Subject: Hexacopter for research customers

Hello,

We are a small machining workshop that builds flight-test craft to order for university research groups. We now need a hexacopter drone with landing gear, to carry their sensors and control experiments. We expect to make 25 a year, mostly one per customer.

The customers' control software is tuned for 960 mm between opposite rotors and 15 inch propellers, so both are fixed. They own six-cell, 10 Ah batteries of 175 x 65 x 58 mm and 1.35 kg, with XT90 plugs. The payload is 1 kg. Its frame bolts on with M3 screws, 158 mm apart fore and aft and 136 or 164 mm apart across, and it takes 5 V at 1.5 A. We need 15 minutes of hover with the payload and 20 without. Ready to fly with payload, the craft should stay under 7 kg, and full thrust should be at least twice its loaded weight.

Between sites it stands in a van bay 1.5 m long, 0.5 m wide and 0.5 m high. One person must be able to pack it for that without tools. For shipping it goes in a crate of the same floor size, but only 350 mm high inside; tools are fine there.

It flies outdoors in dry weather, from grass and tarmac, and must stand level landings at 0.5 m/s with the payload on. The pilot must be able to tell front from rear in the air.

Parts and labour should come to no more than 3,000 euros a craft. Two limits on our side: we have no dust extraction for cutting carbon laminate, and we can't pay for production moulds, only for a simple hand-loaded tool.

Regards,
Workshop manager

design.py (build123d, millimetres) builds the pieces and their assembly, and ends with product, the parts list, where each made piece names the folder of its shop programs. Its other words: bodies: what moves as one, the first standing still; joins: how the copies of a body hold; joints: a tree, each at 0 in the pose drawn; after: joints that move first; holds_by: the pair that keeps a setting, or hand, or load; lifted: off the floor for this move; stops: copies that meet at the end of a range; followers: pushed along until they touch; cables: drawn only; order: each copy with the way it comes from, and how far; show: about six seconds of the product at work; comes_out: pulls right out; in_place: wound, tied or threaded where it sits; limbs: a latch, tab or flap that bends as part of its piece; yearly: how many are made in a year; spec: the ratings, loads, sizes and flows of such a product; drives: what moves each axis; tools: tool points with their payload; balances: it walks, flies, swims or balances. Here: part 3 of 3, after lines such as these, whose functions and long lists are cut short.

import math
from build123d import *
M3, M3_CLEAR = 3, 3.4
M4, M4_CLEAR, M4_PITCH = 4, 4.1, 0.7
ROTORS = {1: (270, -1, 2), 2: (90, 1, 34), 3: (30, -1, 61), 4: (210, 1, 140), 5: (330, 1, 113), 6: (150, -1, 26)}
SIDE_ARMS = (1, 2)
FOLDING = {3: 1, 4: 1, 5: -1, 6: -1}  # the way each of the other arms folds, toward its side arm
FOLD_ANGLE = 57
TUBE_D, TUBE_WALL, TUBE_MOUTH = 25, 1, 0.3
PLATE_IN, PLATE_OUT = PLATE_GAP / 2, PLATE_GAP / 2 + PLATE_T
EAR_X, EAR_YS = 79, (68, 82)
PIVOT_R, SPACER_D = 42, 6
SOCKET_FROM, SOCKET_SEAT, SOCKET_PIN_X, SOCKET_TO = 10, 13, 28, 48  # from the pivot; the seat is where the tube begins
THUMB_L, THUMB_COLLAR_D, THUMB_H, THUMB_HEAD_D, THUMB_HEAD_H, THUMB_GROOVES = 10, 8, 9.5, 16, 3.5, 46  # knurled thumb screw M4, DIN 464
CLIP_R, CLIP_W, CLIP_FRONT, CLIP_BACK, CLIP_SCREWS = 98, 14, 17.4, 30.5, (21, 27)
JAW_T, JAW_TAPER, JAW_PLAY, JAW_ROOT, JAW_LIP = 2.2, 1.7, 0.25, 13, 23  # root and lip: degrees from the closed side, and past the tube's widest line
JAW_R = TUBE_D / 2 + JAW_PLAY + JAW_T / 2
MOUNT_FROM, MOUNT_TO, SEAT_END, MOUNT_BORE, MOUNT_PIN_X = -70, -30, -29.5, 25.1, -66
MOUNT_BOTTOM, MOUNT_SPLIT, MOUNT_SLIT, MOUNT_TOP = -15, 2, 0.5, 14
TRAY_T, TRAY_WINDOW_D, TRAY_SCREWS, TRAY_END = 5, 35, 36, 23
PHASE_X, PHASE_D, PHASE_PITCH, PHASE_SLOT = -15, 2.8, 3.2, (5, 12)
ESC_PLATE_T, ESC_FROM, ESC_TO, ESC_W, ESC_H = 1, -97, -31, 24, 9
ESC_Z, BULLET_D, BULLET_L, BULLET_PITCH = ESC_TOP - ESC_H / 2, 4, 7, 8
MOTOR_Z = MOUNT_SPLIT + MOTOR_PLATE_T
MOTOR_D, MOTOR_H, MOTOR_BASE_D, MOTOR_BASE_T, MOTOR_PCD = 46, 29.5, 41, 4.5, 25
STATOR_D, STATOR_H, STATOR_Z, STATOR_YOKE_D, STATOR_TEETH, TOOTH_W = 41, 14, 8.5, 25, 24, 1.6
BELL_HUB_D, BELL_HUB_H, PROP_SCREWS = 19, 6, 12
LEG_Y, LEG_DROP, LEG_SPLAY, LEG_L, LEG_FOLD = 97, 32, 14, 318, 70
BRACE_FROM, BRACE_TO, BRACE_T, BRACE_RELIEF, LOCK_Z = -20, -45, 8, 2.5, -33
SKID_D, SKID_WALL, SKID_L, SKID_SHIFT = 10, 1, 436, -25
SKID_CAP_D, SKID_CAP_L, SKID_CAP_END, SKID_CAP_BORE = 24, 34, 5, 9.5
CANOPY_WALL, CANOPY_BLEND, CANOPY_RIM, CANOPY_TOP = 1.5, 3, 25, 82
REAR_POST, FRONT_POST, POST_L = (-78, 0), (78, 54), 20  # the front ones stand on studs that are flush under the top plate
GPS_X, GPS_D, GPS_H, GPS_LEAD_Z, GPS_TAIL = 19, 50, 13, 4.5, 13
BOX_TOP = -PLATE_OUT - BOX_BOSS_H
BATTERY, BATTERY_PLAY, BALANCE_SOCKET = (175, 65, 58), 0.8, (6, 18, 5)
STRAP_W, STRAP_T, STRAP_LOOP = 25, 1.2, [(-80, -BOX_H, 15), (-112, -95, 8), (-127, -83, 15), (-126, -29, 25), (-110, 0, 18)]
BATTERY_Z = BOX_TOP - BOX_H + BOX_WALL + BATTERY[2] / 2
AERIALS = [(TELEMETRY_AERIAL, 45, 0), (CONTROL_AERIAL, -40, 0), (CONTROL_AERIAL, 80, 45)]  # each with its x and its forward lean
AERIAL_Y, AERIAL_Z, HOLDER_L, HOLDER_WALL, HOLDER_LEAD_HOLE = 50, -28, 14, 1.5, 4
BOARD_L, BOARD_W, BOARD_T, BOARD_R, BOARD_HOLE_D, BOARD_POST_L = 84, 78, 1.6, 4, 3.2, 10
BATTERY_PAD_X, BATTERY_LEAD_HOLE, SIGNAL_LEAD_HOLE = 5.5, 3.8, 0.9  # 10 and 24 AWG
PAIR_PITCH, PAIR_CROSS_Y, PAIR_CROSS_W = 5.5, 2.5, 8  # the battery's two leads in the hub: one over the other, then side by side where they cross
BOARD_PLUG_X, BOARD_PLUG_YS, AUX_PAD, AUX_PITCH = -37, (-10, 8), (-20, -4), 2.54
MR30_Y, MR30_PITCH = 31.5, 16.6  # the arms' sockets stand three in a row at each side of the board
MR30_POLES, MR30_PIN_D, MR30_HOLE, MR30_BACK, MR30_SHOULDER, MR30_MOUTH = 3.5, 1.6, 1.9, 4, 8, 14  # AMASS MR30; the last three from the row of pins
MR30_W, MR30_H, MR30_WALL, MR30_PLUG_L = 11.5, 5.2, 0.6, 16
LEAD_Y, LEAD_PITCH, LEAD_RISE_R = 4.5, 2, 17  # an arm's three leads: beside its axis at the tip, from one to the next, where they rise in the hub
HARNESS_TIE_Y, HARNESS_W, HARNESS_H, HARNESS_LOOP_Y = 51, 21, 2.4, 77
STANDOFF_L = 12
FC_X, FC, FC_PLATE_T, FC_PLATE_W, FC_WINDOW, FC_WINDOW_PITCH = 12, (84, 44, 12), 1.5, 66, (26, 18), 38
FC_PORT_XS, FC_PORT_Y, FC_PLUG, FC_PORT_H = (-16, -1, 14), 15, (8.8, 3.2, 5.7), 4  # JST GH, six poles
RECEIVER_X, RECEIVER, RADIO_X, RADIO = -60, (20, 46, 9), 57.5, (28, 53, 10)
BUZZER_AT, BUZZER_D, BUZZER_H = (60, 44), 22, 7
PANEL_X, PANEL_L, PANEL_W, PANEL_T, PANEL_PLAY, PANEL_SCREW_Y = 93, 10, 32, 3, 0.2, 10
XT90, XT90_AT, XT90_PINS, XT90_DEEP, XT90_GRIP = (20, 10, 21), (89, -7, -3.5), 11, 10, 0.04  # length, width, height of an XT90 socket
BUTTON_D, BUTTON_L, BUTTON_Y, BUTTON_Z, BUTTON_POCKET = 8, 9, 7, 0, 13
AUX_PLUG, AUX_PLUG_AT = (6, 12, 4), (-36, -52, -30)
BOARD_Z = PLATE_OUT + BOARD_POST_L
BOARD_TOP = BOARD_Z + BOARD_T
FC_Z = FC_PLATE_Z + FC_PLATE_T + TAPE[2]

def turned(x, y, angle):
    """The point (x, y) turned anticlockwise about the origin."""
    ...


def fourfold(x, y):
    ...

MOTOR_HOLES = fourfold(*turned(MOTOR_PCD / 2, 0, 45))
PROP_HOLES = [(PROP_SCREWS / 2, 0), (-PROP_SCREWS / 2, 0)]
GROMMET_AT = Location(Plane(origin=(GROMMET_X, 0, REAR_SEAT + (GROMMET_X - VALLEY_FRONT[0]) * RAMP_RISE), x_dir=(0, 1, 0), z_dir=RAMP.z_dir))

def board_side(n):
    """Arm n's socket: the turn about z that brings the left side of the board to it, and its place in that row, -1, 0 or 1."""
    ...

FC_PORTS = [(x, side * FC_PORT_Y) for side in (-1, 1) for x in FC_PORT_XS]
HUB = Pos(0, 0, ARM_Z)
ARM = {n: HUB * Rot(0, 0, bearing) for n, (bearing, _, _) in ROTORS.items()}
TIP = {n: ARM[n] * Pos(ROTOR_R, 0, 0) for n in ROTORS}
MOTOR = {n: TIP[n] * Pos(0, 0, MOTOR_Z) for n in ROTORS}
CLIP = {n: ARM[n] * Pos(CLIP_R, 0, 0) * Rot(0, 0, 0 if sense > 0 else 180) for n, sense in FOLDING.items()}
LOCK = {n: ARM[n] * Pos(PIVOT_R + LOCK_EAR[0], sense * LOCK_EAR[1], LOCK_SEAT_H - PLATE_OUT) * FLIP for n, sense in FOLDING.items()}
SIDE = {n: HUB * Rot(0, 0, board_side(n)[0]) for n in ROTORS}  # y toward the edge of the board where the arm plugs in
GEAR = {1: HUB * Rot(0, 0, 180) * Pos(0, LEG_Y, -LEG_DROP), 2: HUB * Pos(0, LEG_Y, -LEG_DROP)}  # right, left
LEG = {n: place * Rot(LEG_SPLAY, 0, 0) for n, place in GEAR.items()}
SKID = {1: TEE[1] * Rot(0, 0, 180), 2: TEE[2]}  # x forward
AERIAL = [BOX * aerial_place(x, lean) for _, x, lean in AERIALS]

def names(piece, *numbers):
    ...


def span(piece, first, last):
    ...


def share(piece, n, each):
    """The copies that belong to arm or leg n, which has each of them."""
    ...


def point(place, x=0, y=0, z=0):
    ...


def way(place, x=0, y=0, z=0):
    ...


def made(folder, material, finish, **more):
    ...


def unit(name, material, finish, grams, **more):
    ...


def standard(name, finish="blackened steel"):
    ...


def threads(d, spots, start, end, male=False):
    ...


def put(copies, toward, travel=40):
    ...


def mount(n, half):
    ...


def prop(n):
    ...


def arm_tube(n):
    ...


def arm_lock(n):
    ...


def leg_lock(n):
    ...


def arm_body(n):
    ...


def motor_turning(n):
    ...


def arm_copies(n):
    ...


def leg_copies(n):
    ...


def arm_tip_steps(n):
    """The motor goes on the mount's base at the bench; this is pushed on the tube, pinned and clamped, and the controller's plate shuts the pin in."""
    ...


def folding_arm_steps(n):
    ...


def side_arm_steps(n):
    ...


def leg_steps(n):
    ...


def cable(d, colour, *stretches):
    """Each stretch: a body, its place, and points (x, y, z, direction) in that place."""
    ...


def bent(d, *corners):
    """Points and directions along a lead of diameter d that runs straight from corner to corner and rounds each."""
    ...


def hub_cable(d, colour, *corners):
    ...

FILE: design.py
def arm_lead(n, d, colour, pole):
    """From the controller's inner end, outward along its side and round into the tube; across the pivot's axis, one lead above the other;
    up through the top plate, out under the board and through the tie, and round a service loop into the plug."""
    side, rise, place = (1 if pole < 0 else -1), (0 if pole else 2.2), board_side(n)[1]
    y, beside, outside, inside = side * LEAD_Y, side * (ESC_W / 2 + 2.6), ESC_Z + 1.3 - rise, rise - 6.5
    turn = math.hypot(beside - y, inside - outside) / 2
    at_tip = [(ESC_FROM + 3, side * ESC_W / 2, outside, (1, side * 0.6, 0)), (ESC_FROM + 13, beside, outside, AHEAD), (SEAT_END, beside, outside, AHEAD),
              (SEAT_END + turn, (y + beside) / 2, (outside + inside) / 2, (0, y - beside, inside - outside)), (SEAT_END, y, inside, BEHIND), (MOUNT_FROM, -pole * LEAD_Y, -LEAD_Y, BEHIND)]
    z, aside, bearing = pole * place * LEAD_PITCH, 0 if place else -pole * LEAD_PITCH, ROTORS[n][0] % 180
    at_root = [(PIVOT_R + SOCKET_TO, aside, z, BEHIND), (PIVOT_R + 2 * SOCKET_FROM, aside, z, BEHIND)]
    start, riser = turned(PIVOT_R - SOCKET_FROM, aside, bearing), turned(LEAD_RISE_R + z, aside, bearing)
    lane, pin = place * HARNESS_W / 3 + pole * LEAD_PITCH, place * MR30_PITCH + pole * MR30_POLES
    low, high, plug_end = PLATE_OUT + HARNESS_H / 2, BOARD_TOP + MR30_H / 2, MR30_Y + MR30_SHOULDER + MR30_PLUG_L
    in_hub = bent(HARNESS_H, (*start, z), (*riser, z), (*riser, low + 4.5), (lane, HARNESS_TIE_Y - 8, low), (lane, HARNESS_TIE_Y + 5, low), ((lane + pin) / 2, HARNESS_LOOP_Y, low),
                  (pin, HARNESS_LOOP_Y, high + 4.5), (pin, plug_end + 3, high), (pin, plug_end, high))
    return cable(d, colour, (arm_body(n), TIP[n], at_tip), (arm_body(n), ARM[n], at_root), ("frame", SIDE[n], in_hub))


def phase_lead(n, k):
    y, bullet = k * PHASE_PITCH, k * BULLET_PITCH
    corners = (ESC_TO + BULLET_L, bullet, ESC_Z), (PHASE_X + 0.5, bullet, ESC_Z), (PHASE_X, y, MOUNT_SPLIT - TRAY_T), (PHASE_X, y, MOTOR_Z + STATOR_Z - 2.2)
    return cable(PHASE_D, "black", (arm_body(n), TIP[n], bent(PHASE_D, *corners)))


def from_port(k, z, shift=0):
    """Up out of the flight controller's plug k, and down past the edge of its plate to the height z."""
    x, y = FC_PORTS[k][0] + shift, FC_PORTS[k][1]
    edge = math.copysign(FC_PLATE_W / 2 + 3, y)
    return [(x, y, PLUG_TOP), (x, y, PLUG_TOP + 5), (x, edge, PLUG_TOP + 3), (x, edge, z)]


def battery_leads(colour, pole):
    """Battery to plug, and socket to board; pole is +1 for the upper pin, which is the battery's minus.
    In the hub the two lie together, and cross under the board, so that the fields of their loops cancel at the compass."""
    x, y, z = XT90_AT[0], XT90_AT[1], XT90_AT[2] + pole * XT90_PINS / 2
    back, side, pad = x + 1.5 * XT90[0], STRAP_W / 2 + 9 + 5 * pole, -pole * BATTERY_PAD_X
    level, crossing = XT90_AT[2] + pole * PAIR_PITCH / 2, PAIR_CROSS_Y + pole * PAIR_CROSS_W / 2
    return [hub_cable(5, colour, (BATTERY[0] / 2, side, BATTERY_Z), (back + 17, side, BATTERY_Z), (back + 17, y, z), (back, y, z)),
            hub_cable(5, colour, (x - XT90[0] / 2, y, z), (x - 20, y, z), (PIVOT_R + 5, 0, level), (pad, crossing, level), (pad, 0, BOARD_Z))]


def twin_lead(*corners):
    return [hub_cable(1.2, colour, *[(x + shift, y - shift, z) for x, y, z in corners]) for colour, shift in (("red", 0.7), ("black", -0.7))]


def buzzer_leads():
    (x, y), z = BUZZER_AT, PLATE_OUT + BUZZER_H / 2
    return twin_lead(*from_port(5, 42, -2), (34, y, 42), (39, y, z), (x - BUZZER_D / 2 + 0.7, y, z))


def button_leads():
    """Supply, contact and lamp: round the board's edge and under it, down through the top plate's centre hole and forward to the panel."""
    corners = [*from_port(5, 38, 2), (30, 43, 38), (30, 43, 24), (31, 16, 24), (22, 5, 24), (22, 5, 9), (60, BUTTON_Y, 9), (80, BUTTON_Y, BUTTON_Z)]
    return [hub_cable(1.2, colour, *[(x + shift, y - shift, z) for x, y, z in corners], (PANEL_X + PANEL_L / 2 - BUTTON_L, BUTTON_Y - shift, BUTTON_Z))
            for colour, shift in (("red", 1.4), ("white", 0), ("black", -1.4))]


def payload_lead(colour, shift):
    """Its loop hangs under the bottom plate, and not round the plate's edge, where the folding arm would pinch it"""
    (x, y, z), pad_x, pad_y, gap = AUX_PLUG_AT, AUX_PAD[0] + shift, AUX_PAD[1], BOX_TOP + 1.8
    return hub_cable(1.2, colour, (pad_x, pad_y, BOARD_Z), (pad_x, pad_y, gap), (-24 + shift / 2, -30, gap), (-24 + shift / 2, -49, gap), (-25 + shift / 2, -53, -34), (-29 + shift / 2, -83 - shift / 2, -43),
                     (-39 - shift / 2, -81 - shift / 2, -42), (x - shift / 2, y - AUX_PLUG[1] / 2 - 3, z), (x - shift / 2, y - AUX_PLUG[1] / 2, z))


def aerial_lead(k, d, start, down, *corners):
    """A coaxial lead from a radio's inner face, down through both centre holes, out over the box's roof and into aerial k."""
    (_, x, lean), top = AERIALS[k], BOX_TOP + AERIAL_Z
    back, up = turned(0, 9, lean)
    bend = [(x + back, AERIAL_Y, top + up)] if lean else []
    return hub_cable(d, "black", start, (*down, start[2]), (*down, BOX_TOP + STRAP_T + 1.1), *corners, (x + back / 2, AERIAL_Y, corners[-1][2]), *bend, (x, AERIAL_Y, top))


ABOVE, BELOW, AHEAD, BEHIND = (0, 0, 1), (0, 0, -1), (1, 0, 0), (-1, 0, 0)
BEND = 3.2  # a lead's radius in a bend, in diameters
LOCKED = ", thread lock"
FOLD_NUMBER = {n: k for k, n in enumerate(FOLDING, 1)}
STOP_POST = {3: 1, 6: 2, 4: 3, 5: 4}
NEIGHBOUR = {3: 2, 6: 2, 4: 1, 5: 1}  # the side arm that each one folds against
ALUMINIUM, BLACK, ORANGE, PLATE_GREY, TUBE_GREY = "aluminium 6061-T6", "black anodised", "#f08a1c anodised", "#26282b anodised", "#3c3f44 anodised"
OUTRUNNER = "brushless outrunner motor 4114, 320 KV, 22.2 V, 500 W, 24N22P, shaft 4, black"
ESC = "brushless speed controller 40 A, 6S, sensorless, with 3.5 mm bullet plugs"
POST = unit("aluminium round spacer M3 x 20, threaded, outside 6", "aluminium", "plain aluminium", 1.2, threads=threads(M3, [(0, 0)], 0, POST_L))
LEG_UNLOCK, ARM_UNLOCK = 360 * 21, 360 * 2
PAYLOAD_KG, THRUST_N, LANDING_N, LOADED_N = 1, 22, 197, 60  # a rotor at full throttle; each skid in a level landing at 0.5 m/s; the whole weight, which may come on one cap
JAWS, JAW_HINGE, JAW_SWING = {"upper": 1, "lower": -1}, turned(-JAW_R, 0, -JAW_ROOT - 2), 3.6
PLUG_TOP = FC_Z + FC[2] - FC_PORT_H + FC_PLUG[2]
RECEIVER_END, RECEIVER_Z, RADIO_Z = RECEIVER_X + RECEIVER[0] / 2, PLATE_OUT + RECEIVER[2] / 2, PLATE_OUT + RADIO[2] / 2


def along_arm(n):
    """The turn that lays a propeller along its arm."""
    bearing, sense, blades = ROTORS[n]
    return sense * (bearing - blades) % 180


product = {
    "name": "Folding hexacopter drone",
    "yearly": 25,
    "balances": True,
    "pieces": {
        "Bottom plate": made("bottom_plate", ALUMINIUM, PLATE_GREY),
        "Top plate": made("top_plate", ALUMINIUM, PLATE_GREY),
        "Tube clamp": made("tube_clamp", ALUMINIUM, BLACK),
        "Hub spacer": made("hub_spacer", ALUMINIUM, BLACK),
        "Arm socket": made("arm_socket", ALUMINIUM, BLACK),
        "Pivot bush": made("pivot_bush", "stainless steel 303", "stainless steel"),
        "Tube liner": made("tube_liner", "PA12", "black plastic"),
        "Arm clip": made("arm_clip", "PA12", "black plastic"),
        "Socket panel": made("socket_panel", "PA12", "black plastic"),
        "Side arm": made("side_arm", ALUMINIUM, TUBE_GREY),
        "Folding arm": made("folding_arm", ALUMINIUM, TUBE_GREY),
        "Black mount base": made("mount_base", ALUMINIUM, BLACK),
        "Orange mount base": made("mount_base", ALUMINIUM, ORANGE),
        "Black mount cap": made("mount_cap", ALUMINIUM, BLACK),
        "Orange mount cap": made("mount_cap", ALUMINIUM, ORANGE),
        "Motor plate": made("motor_plate", ALUMINIUM, PLATE_GREY),
        "Controller plate": made("controller_plate", ALUMINIUM, PLATE_GREY),
        "Propeller cover": made("propeller_cover", ALUMINIUM, TUBE_GREY),
        "Leg bracket": made("leg_bracket", ALUMINIUM, BLACK),
        "Leg knuckle": made("leg_knuckle", ALUMINIUM, BLACK),
        "Leg": made("leg", ALUMINIUM, TUBE_GREY),
        "Tee": made("tee", "PA12", "#2e3034 plastic"),
        "Skid sleeve": made("skid_sleeve", ALUMINIUM, TUBE_GREY),
        "Skid": made("skid", ALUMINIUM, TUBE_GREY),
        "Skid cap": made("skid_cap", "rubber EPDM", "#303236 rubber"),
        "Battery box": made("battery_box", "PA12", "white plastic"),
        "Box lid": made("box_lid", "PA12", "white plastic"),
        "Canopy": made("canopy", "PA12", "#5f6a75 paint"),
        "Damper plate": made("damper_plate", ALUMINIUM, PLATE_GREY),
        "Distribution board": made("distribution_board", "FR4", "black plastic"),
        "Motor base": unit(OUTRUNNER, "aluminium", BLACK, 17, threads=threads(M3, MOTOR_HOLES, 0, MOTOR_BASE_T)),
        "Motor grommet": unit(OUTRUNNER, "rubber", "black rubber", 0.2),
        "Motor stator": unit(OUTRUNNER, "silicon steel", "steel", 48),
        "Motor windings": unit(OUTRUNNER, "copper", "copper", 28),
        "Motor bearing outer ring": unit(OUTRUNNER, "bearing steel", "steel", 1.2),
        "Motor bearing inner ring": unit(OUTRUNNER, "bearing steel", "steel", 0.6),
        "Motor shaft": unit(OUTRUNNER, "stainless steel", "steel", 3.6),
        "Motor bell": unit(OUTRUNNER, "aluminium", BLACK, 10, threads=threads(M3, PROP_HOLES, MOTOR_H, MOTOR_H - BELL_HUB_H)),
        "Motor magnet ring": unit(OUTRUNNER, "steel and neodymium", "#1d1e21 paint", 36),
        "Anticlockwise propeller": unit("carbon fibre propeller 15 x 5.5 inch, CCW", "carbon fibre", "#4a4c4f plastic", 22),
        "Clockwise propeller": unit("carbon fibre propeller 15 x 5.5 inch, CW", "carbon fibre", "#4a4c4f plastic", 22),
        "Speed controller": unit(ESC, "circuit board in heat-shrink sleeve", "black plastic", 32),
        "Bullet plug": unit(ESC, "brass", "brass", 0.7),
        "Bullet sleeve": unit("heat-shrink sleeve 6 to 3 mm, clear, 9 long", "polyolefin", "clear", 0.05, flexible=True),
        "Arm lead socket": unit("AMASS MR30PW-FB board socket, keyed, 3 poles, 15 A, 30 A peak", "nylon", "yellow plastic", 1.9),
        "Arm lead plug": unit("AMASS MR30-M plug, keyed, 3 poles, 15 A, 30 A peak", "nylon", "yellow plastic", 1.5),
        "Harness tie": unit("cable tie 2.5 x 100, nylon, 80 N", "pa66", "black plastic", 0.3, flexible=True),
        "Controller tie": unit("cable tie 2.5 x 160, nylon, 80 N", "pa66", "black plastic", 0.3, flexible=True),
        "Skid tie": unit("cable tie 2.5 x 100, nylon, 80 N", "pa66", "black plastic", 0.3, flexible=True),
        "Battery": unit("lithium polymer battery pack 6S 22.2 V 10 Ah 25C, with 7-pole balance socket", "lithium polymer", "#b9b5a8 plastic", 1350),
        "Battery plug": unit("XT90 battery plug, female, 120 A peak", "nylon", "yellow plastic", 8),
        "Battery socket": unit("XT90 battery socket, male, 120 A peak", "nylon", "yellow plastic", 8),
        "Payload plug": unit("JST RCY plug, 2 poles, 3 A", "nylon", "red plastic", 0.5),
        "Lid strap": unit("hook-and-loop strap 25 x 700", "fabric", "#2b2b2c fabric", 14, flexible=True),
        "Flight controller": unit("flight controller with gyroscopes, accelerometers and barometer, 5 V 2.5 W, on foam tape", "plastic", "#222326 plastic", 35),
        "Signal plug": unit("JST GH plug, keyed, 1.25 mm pitch", "nylon", "white plastic", 0.2),
        "Satellite receiver": unit("GNSS receiver with compass, 50 mm, 5 V 0.8 W, self-adhesive", "plastic", "#2c2d30 plastic", 32),
        "Control receiver": unit("radio control receiver 2.4 GHz with two aerial sockets, 5 V 0.5 W", "plastic", "black plastic", 12),
        "Control aerial": unit("sleeve dipole aerial 2.4 GHz, 6 x 100, on a coaxial lead with plug", "plastic", "black plastic", 3),
        "Telemetry radio": unit("telemetry radio 868 MHz with aerial socket, 5 V 0.5 W", "plastic", "black plastic", 16),
        "Telemetry aerial": unit("sleeve dipole aerial 868 MHz, 8 x 135, on a coaxial lead with plug", "plastic", "black plastic", 9),
        "Buzzer": unit("piezo buzzer 22 mm, 5 V", "plastic", "black plastic", 3),
        "Safety button": unit("lit safety push button 8 mm, 3.3 V", "plastic", "red plastic", 2),
        "Grommet": unit("split rubber grommet for a 10 mm hole, 10 x 5, 1.5 mm panel", "rubber", "black rubber", 0.6, flexible=True),
        "Edge trim": unit("rubber edge trim, U section 3.5 x 4 for 2 mm sheet, 170 long", "rubber", "black rubber", 1.9, flexible=True),
        "Damper": unit("hollow silicone damping ball 11 x 8 for 6 mm holes in 1.5 mm plates, Shore 30 A, 0.25 N/mm", "silicone", "black rubber", 0.4, flexible=True),
        "Standoff" + LOCKED: unit("male-female hexagon standoff M3 x 12 + 6, 5.5 across flats, brass", "brass", "brass", 2.67,
                                  threads=threads(M3, [(0, 0)], 0, -6, male=True) + threads(M3, [(0, 0)], STANDOFF_L, STANDOFF_L - 6)),
        "Board post": unit("aluminium round spacer M3 x 10, threaded, outside 6", "aluminium", "plain aluminium", 0.6, threads=threads(M3, [(0, 0)], 0, BOARD_POST_L)),
        "Canopy post" + LOCKED: POST,
        "Stop post": POST,
        "Arm lock screw" + LOCKED: unit("knurled thumb screw M4 x 10, with collar, head 16 x 9.5, with nylon locking patch", "stainless steel 303", "stainless steel", 8.5,
                                        threads=threads(M4, [(0, 0)], 0, -THUMB_L, male=True)),
        "Leg friction pad": unit("aluminium round spacer M4 x 10, plain, outside 8", "aluminium", "plain aluminium", 0.97),
        "Leg disc spring": unit("disc spring DIN 2093 A, 8 x 4.2 x 0.4, 210 N", "spring steel 51CrV4", "blackened steel", 0.11, flexible=True),
        "Leg pivot washer": standard("ISO7089 M4", "steel"),
        "Post stud": standard("STUD M3x8", "steel"),
        "Bracket nut": standard("CLINCH M3", "steel"),
        "Clip insert": standard("INSERT M3x5", "brass"),
        "Panel insert": standard("INSERT M3x5", "brass"),
        "Socket pin": standard("ISO2338 3x6", "steel"),
        "Clamp pin": standard("ISO2338 3x6", "steel"),
        "Mount pin": standard("ISO2338 3x6", "steel"),
        "Clamp bolt": standard("ISO4762 M3x40", "brass"),  # steel, plated in that colour
        "Clamp nut" + LOCKED: standard("ISO4032 M3", "steel"),
        "Pivot screw" + LOCKED: standard("ISO7380 M3x8"),
        "Panel screw" + LOCKED: standard("ISO7380 M3x8"),
        "Spacer screw" + LOCKED: standard("ISO7380 M3x8"),
        "Clip screw" + LOCKED: standard("ISO7380 M3x8"),
        "Mount screw" + LOCKED: standard("ISO4762 M2.5x12"),
        "Tray screw" + LOCKED: standard("ISO7380 M2.5x6"),
        "Motor screw" + LOCKED: standard("ISO7380 M3x6"),
        "Controller plate screw" + LOCKED: standard("ISO7380 M2.5x6"),
        "Propeller screw" + LOCKED: standard("ISO7380 M3x12", "steel"),
        "Bracket screw" + LOCKED: standard("ISO7380 M3x12"),
        "Leg pivot bolt": standard("ISO7380 M4x35", "steel"),
        "Leg pivot nut": standard("ISO10511 M4", "steel"),
        "Leg lock screw" + LOCKED: standard("ISO7380 M3x35"),
        "Tee bolt": standard("ISO7380 M3x35"),
        "Tee nut": standard("ISO10511 M3", "steel"),
        "Skid bolt": standard("ISO7380 M2.5x20"),
        "Skid nut" + LOCKED: standard("ISO4032 M2.5", "steel"),
        "Box screw" + LOCKED: standard("ISO7380 M3x12"),
        "Lid screw": standard("TAPPING 2.9x9.5", "steel"),

        "Post screw" + LOCKED: standard("ISO7380 M3x6"),
        "Damper plate screw" + LOCKED: standard("ISO7380 M3x6"),
        "Canopy washer": standard("NYLON M3", "white plastic"),
        "Canopy screw" + LOCKED: standard("ISO7380 M3x8", "steel"),
    },
    "bodies": {
        "frame": ["Bottom plate-1"],
        **{f"arm {n}": arm_copies(n) for n in FOLDING},
        **{f"rotor {n}": [*motor_turning(n), prop(n), f"Propeller cover-{n}", *share("Propeller screw" + LOCKED, n, 2)] for n in ROTORS},
        **{f"leg {n}": leg_copies(n) for n in GEAR},
        **{f"arm lock {n}": [arm_lock(n)] for n in FOLDING},
        **{f"leg lock {n}": [leg_lock(n)] for n in GEAR},
    },
    "joins": [
        *[[f"Tube clamp-{k + half}", f"Side arm-{(k + 1) // 2}", "clamp"] for k in (1, 2, 3, 4) for half in (0, 4)],
        *[[mount(n, half), arm_tube(n), "clamp"] for n in ROTORS for half in ("base", "cap")],
        *[[f"Arm socket-{k}", f"{piece}-{k}", join] for k in FOLD_NUMBER.values() for piece, join in (("Folding arm", "glue"), ("Socket pin", "press"))],
        *[[f"Clamp pin-{n}", f"Tube clamp-{2 * n - 1}", "press"] for n in SIDE_ARMS], *[[f"Mount pin-{n}", mount(n, "base"), "press"] for n in ROTORS],
        *[[copy, arm_tube(n), "glue"] for n in ROTORS for copy in share("Tube liner", n, 2)],
        *[[f"Bullet sleeve-{k}", f"Bullet plug-{k}", "crimp"] for k in range(1, 3 * len(ROTORS) + 1)],  # shrunk on
        *[[copy, "Battery box-1", "glue"] for copy in ("Telemetry aerial-1", *span("Control aerial", 1, 2))],
        *[[f"Arm lead socket-{n}", "Distribution board-1", "solder"] for n in ROTORS],
        *[[f"{a}-{n}", f"{b}-{n}", "glue"] for n in GEAR for a, b in (("Leg knuckle", "Leg"), ("Tee", "Leg"), ("Skid sleeve", "Tee"), ("Skid", "Skid sleeve"))],
        ["Battery socket-1", "Socket panel-1", "glue"], ["Safety button-1", "Socket panel-1", "glue"],
        *[[cap, f"Skid-{n}", "press"] for n in GEAR for cap in share("Skid cap", n, 2)],
        ["Grommet-1", "Canopy-1", "snap"], *[[ball, plate, "snap"] for ball in span("Damper", 1, 4) for plate in span("Damper plate", 1, 2)],
        ["Edge trim-1", "Bottom plate-1", "snap"], ["Edge trim-2", "Top plate-1", "snap"],
        *[[tie, held, "tie"] for n in ROTORS for tie in share("Controller tie", n, 2) for held in (f"Speed controller-{n}", f"Controller plate-{n}")],
        *[[tie, "Skid-2", "tie"] for tie in span("Skid tie", 1, 2)], *[[tie, "Top plate-1", "tie"] for tie in span("Harness tie", 1, 2)],
        *[["Lid strap-1", held, "tie"] for held in ("Battery box-1", "Box lid-1")],  # it closes on itself
        # The inserts are melted in and hold by their knurls; studs and nuts are clinched, the plate flowing into their grooves
        *[[copy, f"Arm clip-{k}", "press"] for k in FOLD_NUMBER.values() for copy in share("Clip insert", k, 2) + share("Clip insert", k + 4, 2)],
        *[[copy, "Socket panel-1", "press"] for copy in span("Panel insert", 1, 2)],
        *[[copy, "Top plate-1", "press"] for copy in span("Post stud", 1, 2)], *[[copy, "Bottom plate-1", "press"] for copy in span("Bracket nut", 1, 8)],
        # The plugs come out by hand: those of the battery and the arms hold by their sprung contacts, the others by their latches
        *[[f"Arm lead plug-{n}", f"Arm lead socket-{n}", "press"] for n in ROTORS],
        ["Battery plug-1", "Battery socket-1", "press"], *[[copy, "Flight controller-1", "press"] for copy in span("Signal plug", 1, 6)],
        # These are stuck on with adhesive tape, and can be peeled off
        ["Flight controller-1", "Damper plate-2", "glue"], ["Satellite receiver-1", "Canopy-1", "glue"],
        *[[copy, "Top plate-1", "glue"] for copy in ("Control receiver-1", "Telemetry radio-1", "Buzzer-1")],
    ],
    "joints": [
        *[{"name": f"fold {n}", "type": "hinge", "on": "frame", "moves": f"arm {n}", "at": point(ARM[n], PIVOT_R), "axis": [0, 0, sense], "range": [0, FOLD_ANGLE],
           "after": {f"arm lock {n}": ARM_UNLOCK, **{f"rotor {k}": along_arm(k) for k in (n, NEIGHBOUR[n])}}, "holds_by": [arm_lock(n), "Bottom plate-1"]}
          for n, sense in FOLDING.items()],
        # Two turns by hand lift the collar of an arm's lock screw out of its seat; the screw stays in the socket, and locks the arm again when folded.
        *[{"name": f"arm lock {n}", "type": "screw", "on": f"arm {n}", "moves": f"arm lock {n}", "at": point(LOCK[n]), "axis": list(BELOW), "pitch": M4_PITCH,
           "range": [0, ARM_UNLOCK]} for n in FOLDING],
        *[{"name": f"rotor {n}", "type": "hinge", "on": arm_body(n), "moves": f"rotor {n}", "at": point(MOTOR[n]), "axis": [0, 0, ROTORS[n][1]]} for n in ROTORS],
        # A leg is folded only for shipping. Its lock screw holds it down; the disc springs' 420 N give about 0.9 N m of friction, against 0.33 N m of its weight when folded.
        *[{"name": f"leg fold {n}", "type": "hinge", "on": "frame", "moves": f"leg {n}", "at": point(GEAR[n]), "axis": way(GEAR[n], x=1), "range": [0, LEG_FOLD],
           "after": {f"leg lock {n}": LEG_UNLOCK}, "lifted": True, "holds_by": [f"Leg friction pad-{n}", f"Leg bracket-{n}"]} for n in GEAR],
        # Once out of the brace's thread, at the end of this range, it is pulled from the leg, and is kept in the brace while the leg is folded
        *[{"name": f"leg lock {n}", "type": "screw", "on": "frame", "moves": f"leg lock {n}", "at": point(LEG[n], z=LOCK_Z), "axis": way(LEG[n], y=1), "pitch": 0.5,
           "range": [0, LEG_UNLOCK], "comes_out": True} for n in GEAR],
    ],
    "stops": [
        *[{"joint": f"fold {n}", "at": at, "between": [arm_tube(n), other]} for n in FOLDING for at, other in ((0, f"Arm clip-{FOLD_NUMBER[n]}"), (FOLD_ANGLE, f"Stop post-{STOP_POST[n]}"))],
        *[{"joint": f"leg fold {n}", "at": at, "between": [f"{piece}-{n}", f"Leg bracket-{n}"]} for n in GEAR for at, piece in ((0, "Leg"), (LEG_FOLD, "Leg knuckle"))],
    ],
    "limbs": [{"name": f"{jaw} jaw {n}", "of": f"Arm clip-{k}", "range": [0, JAW_SWING],
               "box": [[x, y, z] for x, y, z in zip((-CLIP_W, CLIP_W), (0.3 - CLIP_FRONT, TUBE_D / 2), sorted((side * JAW_HINGE[1], side * PLATE_IN)))],
               "at": point(CLIP[n], 0, JAW_HINGE[0], side * JAW_HINGE[1]), "axis": way(CLIP[n], x=side)}
              for n, k in FOLD_NUMBER.items() for jaw, side in JAWS.items()],
    "followers": [{"joint": f"{jaw} jaw {n}", "between": [f"{jaw} jaw {n}", arm_tube(n)], "toward": -1} for n in FOLDING for jaw in JAWS],
    "drives": [{"joint": f"rotor {n}", "by": [f"Motor stator-{n}", f"Motor magnet ring-{n}"], "rated": 0.35, "peak": 0.5, "speed": 6300 * 6} for n in ROTORS],
    # The payload's frame is bolted to the four ears of the bottom plate.
    "tools": [{"on": "Bottom plate-1", "at": point(HUB, x, y, -PLATE_OUT), "payload_kg": PAYLOAD_KG / 4} for x, y in fourfold(EAR_X, sum(EAR_YS) / 2)],
    # Rails:
    #   22.2 V, 28 to 37 A in hover and 102 A at peak: battery, XT90 plug and socket, 10 AWG leads, distribution board. Pulling the plug cuts everything.
    #     A flight pack has no cut-out, which would drop the craft: the flight controller measures its voltage and lands, and the charger watches each cell at the balance socket.
    #   5 V, 3 A: step-down converter on the board behind a 2 A fuse, for the flight controller and its radios alone.
    #   5 V, 1.5 A: a second converter behind a 1 A fuse of its own, and a 2 A fuse, for the payload plug; a short there leaves the first one alone.
    # Each motor (17 A at peak) has three phase leads from its own 40 A speed controller. From this, two 16 AWG leads and a throttle lead run through the arm
    #   to a keyed plug on the board, behind a 25 A fuse.
    # Flight controller ports: 1 supply and battery voltage from the board; 2 six throttle signals to the board; 3 telemetry radio;
    #   4 control receiver, with the kill channel; 5 satellite receiver and compass; 6 buzzer (two cores) and safety button (3.3 V, contact, lamp), which blocks the throttle signals.
    #   Port 2 runs pin to pin; its outputs 1 to 6 are assigned to rotors 4, 1, 5, 3, 2, 6 and return by port 1's ground. The seventh pole of the board's throttle plug stays empty, and keys it.
    # The leads of ports 1 to 5 have three to six cores each; each is drawn as one cable, and these and the aerials' leads without the plug at their far end
    "cables": [
        *[arm_lead(n, *lead) for n in ROTORS for lead in ((2.4, "red", 1), (2.4, "black", -1), (1.4, "white", 0))],
        *[phase_lead(n, k) for n in ROTORS for k in (-1, 0, 1)],
        *battery_leads("red", -1), *battery_leads("black", 1),
        payload_lead("red", AUX_PITCH / 2), payload_lead("black", -AUX_PITCH / 2),
        hub_cable(1.4, "red", *from_port(0, 46), (BOARD_PLUG_X, -36, 46), (BOARD_PLUG_X, BOARD_PLUG_YS[0], 46), (BOARD_PLUG_X, BOARD_PLUG_YS[0], BOARD_TOP)),
        hub_cable(1.4, "white", *from_port(1, 47), (-3, -3, 47), (BOARD_PLUG_X, BOARD_PLUG_YS[1], 47), (BOARD_PLUG_X, BOARD_PLUG_YS[1], BOARD_TOP)),
        hub_cable(1.4, "black", *from_port(2, 40), (44, -40, 40), (RADIO_X, -38, RADIO_Z), (RADIO_X, -RADIO[1] / 2, RADIO_Z)),
        hub_cable(1.4, "black", *from_port(3, 40), (-46, 36, 40), (RECEIVER_X, 35, RECEIVER_Z), (RECEIVER_X, RECEIVER[1] / 2, RECEIVER_Z)),
        cable(3, "black", ("frame", HUB, [(GPS_X - GPS_D / 2 - GPS_TAIL, 0, CANOPY_TOP + GPS_LEAD_Z, BEHIND), (-41.6, 0, 74, (-0.2, 0, -1)), (-40.3, 0, 65, (0.35, 0, -1)),
                                          (-42, 6, 50, (-0.4, 0.7, -0.6)), (-44, 26, 46, (0.2, 1, 0.1)), (-20, 48, 56, (0.8, 0.1, 0.6)), (FC_PORTS[4][0], FC_PORT_Y + 9.2, PLUG_TOP + 9.2, (0, -1, 0)),
                                          (*FC_PORTS[4], PLUG_TOP, BELOW)])),
        *buzzer_leads(), *button_leads(),
        aerial_lead(0, 1.8, (RADIO_X - RADIO[0] / 2, -5, RADIO_Z), (22, -5), (26, 32, BOX_TOP + 2.4)),
        aerial_lead(1, 1.2, (RECEIVER_END, 5, RECEIVER_Z), (-22, 5), (-26, 34, BOX_TOP + 2)),
        aerial_lead(2, 1.2, (RECEIVER_END, 1, RECEIVER_Z), (-22, 1), (-4, 17, BOX_TOP + 2), (10, 28, BOX_TOP + 0.7), (62, 36, BOX_TOP + 0.7)),
    ],
    # The cables have no steps of their own. Each arm's leads, with their plug, are drawn through as its controller goes on, and lie under the harness ties, which are then closed.
    #   The battery socket's and the payload's leads are soldered to the board at the bench, and are fed down through the hub as it goes on
    "order": [
        {"put": ["Bottom plate-1"]}, put([*span("Bracket nut", 1, 8), "Edge trim-1"], ABOVE),
        put(span("Leg bracket", 1, 2), BELOW), put(span("Bracket screw" + LOCKED, 1, 8), BELOW, 60),
        put(span("Hub spacer", 1, 4), ABOVE),
        *[step for n in SIDE_ARMS for step in side_arm_steps(n)], put(span("Tube clamp", 5, 8), ABOVE),
        *[step for n in FOLDING for step in folding_arm_steps(n)],
        put(span("Clip screw" + LOCKED, 1, 8), BELOW),
        {"group": "top plate", "steps": [{"put": ["Top plate-1"]}, put([*span("Post stud", 1, 2), *span("Stop post", 1, 4)], BELOW), put(["Edge trim-2", *span("Spacer screw" + LOCKED, 1, 4)], ABOVE),
                                         put([*span("Board post", 1, 4), *span("Canopy post" + LOCKED, 1, 2), "Hub spacer-5"], ABOVE), put(span("Post screw" + LOCKED, 1, 5), BELOW),
                                         {"put": span("Harness tie", 1, 2), "in_place": "threaded"}]},
        put(["@top plate"], ABOVE), put(span("Pivot bush", 5, 8), ABOVE),
        put([*span("Pivot screw" + LOCKED, 5, 8), *span("Spacer screw" + LOCKED, 5, 8), *span("Clip screw" + LOCKED, 9, 16), *span("Clamp bolt", 1, 8)], ABOVE, 50),
        put(span("Clamp nut" + LOCKED, 1, 8), BELOW), put([arm_lock(n) for n in FOLDING], BELOW),
        *[step for n in ROTORS for step in arm_tip_steps(n)],
        put(["Control receiver-1", "Telemetry radio-1", "Buzzer-1"], ABOVE),
        {"group": "board", "steps": [{"put": ["Distribution board-1"]}, put(span("Arm lead socket", 1, 6), ABOVE)]},
        put(["@board"], ABOVE), put(span("Standoff" + LOCKED, 1, 4), ABOVE),
        *[put([f"Arm lead plug-{n}"], way(SIDE[n], y=1), 15) for n in ROTORS],
        {"group": "panel", "steps": [{"put": ["Socket panel-1"]}, put(span("Panel insert", 1, 2), ABOVE), put(["Battery socket-1"], BEHIND), put(["Safety button-1"], AHEAD)]},
        put(["@panel"], AHEAD), put(span("Panel screw" + LOCKED, 1, 2), ABOVE),
        {"group": "box", "steps": [{"put": ["Battery box-1"]},
                                   *[put([copy], way(place, z=-1)) for copy, place in zip(("Telemetry aerial-1", *span("Control aerial", 1, 2)), AERIAL)]]},
        put(["@box"], BELOW), put(span("Box screw" + LOCKED, 1, 4), BELOW, 70), put(["Box lid-1"], AHEAD, 200), put(span("Lid screw", 1, 2), BELOW),
        put(["Payload plug-1"], BELOW),
        *[step for n in GEAR for step in leg_steps(n)],
        {"put": span("Skid tie", 1, 2), "in_place": "tied"},
        {"group": "dampers", "steps": [{"put": ["Damper plate-1"]}, put([*span("Damper", 1, 4), *span("Damper plate screw" + LOCKED, 1, 4)], ABOVE), put(["Damper plate-2"], ABOVE)]},
        put(["@dampers"], ABOVE), put(["Flight controller-1"], ABOVE), put(names("Signal plug", 1, 2, 3, 4, 6), ABOVE),
        # The satellite receiver's plug goes down through the canopy's hole; the split grommet is then put round its lead.
        {"group": "canopy", "steps": [{"put": ["Canopy-1"]}, put(["Satellite receiver-1"], ABOVE), put(["Grommet-1"], way(GROMMET_AT, z=1), 10)]},
        put(["Signal plug-5"], ABOVE),
        put(["@canopy"], ABOVE, 60), put(span("Canopy washer", 1, 3), ABOVE), put(span("Canopy screw" + LOCKED, 1, 3), ABOVE),
        put([prop(n) for n in ROTORS], ABOVE), put(span("Propeller cover", 1, 6), ABOVE), put(span("Propeller screw" + LOCKED, 1, 12), ABOVE),
        # The strap's end is pushed straight along the box's roof, between its spacers, and closed on itself under the lid.
        put(["Battery-1"], AHEAD, 190), {"put": ["Lid strap-1"], "in_place": "wound"}, put(["Battery plug-1"], AHEAD),
    ],
    "show": [
        {"move": {f"rotor {n}": 720 for n in ROTORS}, "seconds": 1.2},
        {"move": {f"rotor {n}": (2880 if ROTORS[n][1] > 0 else 2160) + along_arm(n) for n in ROTORS}, "seconds": 2.4, "steady": True},
        {"move": {f"arm lock {n}": ARM_UNLOCK for n in FOLDING}, "seconds": 0.4},
        {"move": {f"fold {n}": FOLD_ANGLE for n in FOLDING}, "seconds": 1},
        {"move": {f"fold {n}": 0 for n in FOLDING}, "seconds": 1},
        {"move": {f"arm lock {n}": 0 for n in FOLDING}, "seconds": 0.4},
    ],
    # Watts and hours are for hover with half the payload: 630 W and about 17 minutes with none, 815 W and 13 minutes with all of it.
    "spec": {"grams": 5260, "volts": 22.2, "watts": 730, "run_hours": 0.24, "use": "outdoor",
             "loads": [*[{"on": f"Motor plate-{n}", "newtons": THRUST_N, "way": list(ABOVE), "at": point(MOTOR[n])} for n in (1, 3)],  # a fixed and a folding arm
                       {"on": "Skid-1", "newtons": LANDING_N, "way": list(ABOVE), "at": point(SKID[1], z=-SKID_D / 2)},
                       {"on": "Skid-1", "newtons": LOADED_N, "way": list(ABOVE), "at": point(SKID[1], SKID_SHIFT - SKID_L / 2 + SKID_CAP_END, z=-SKID_D / 2)}]},
}
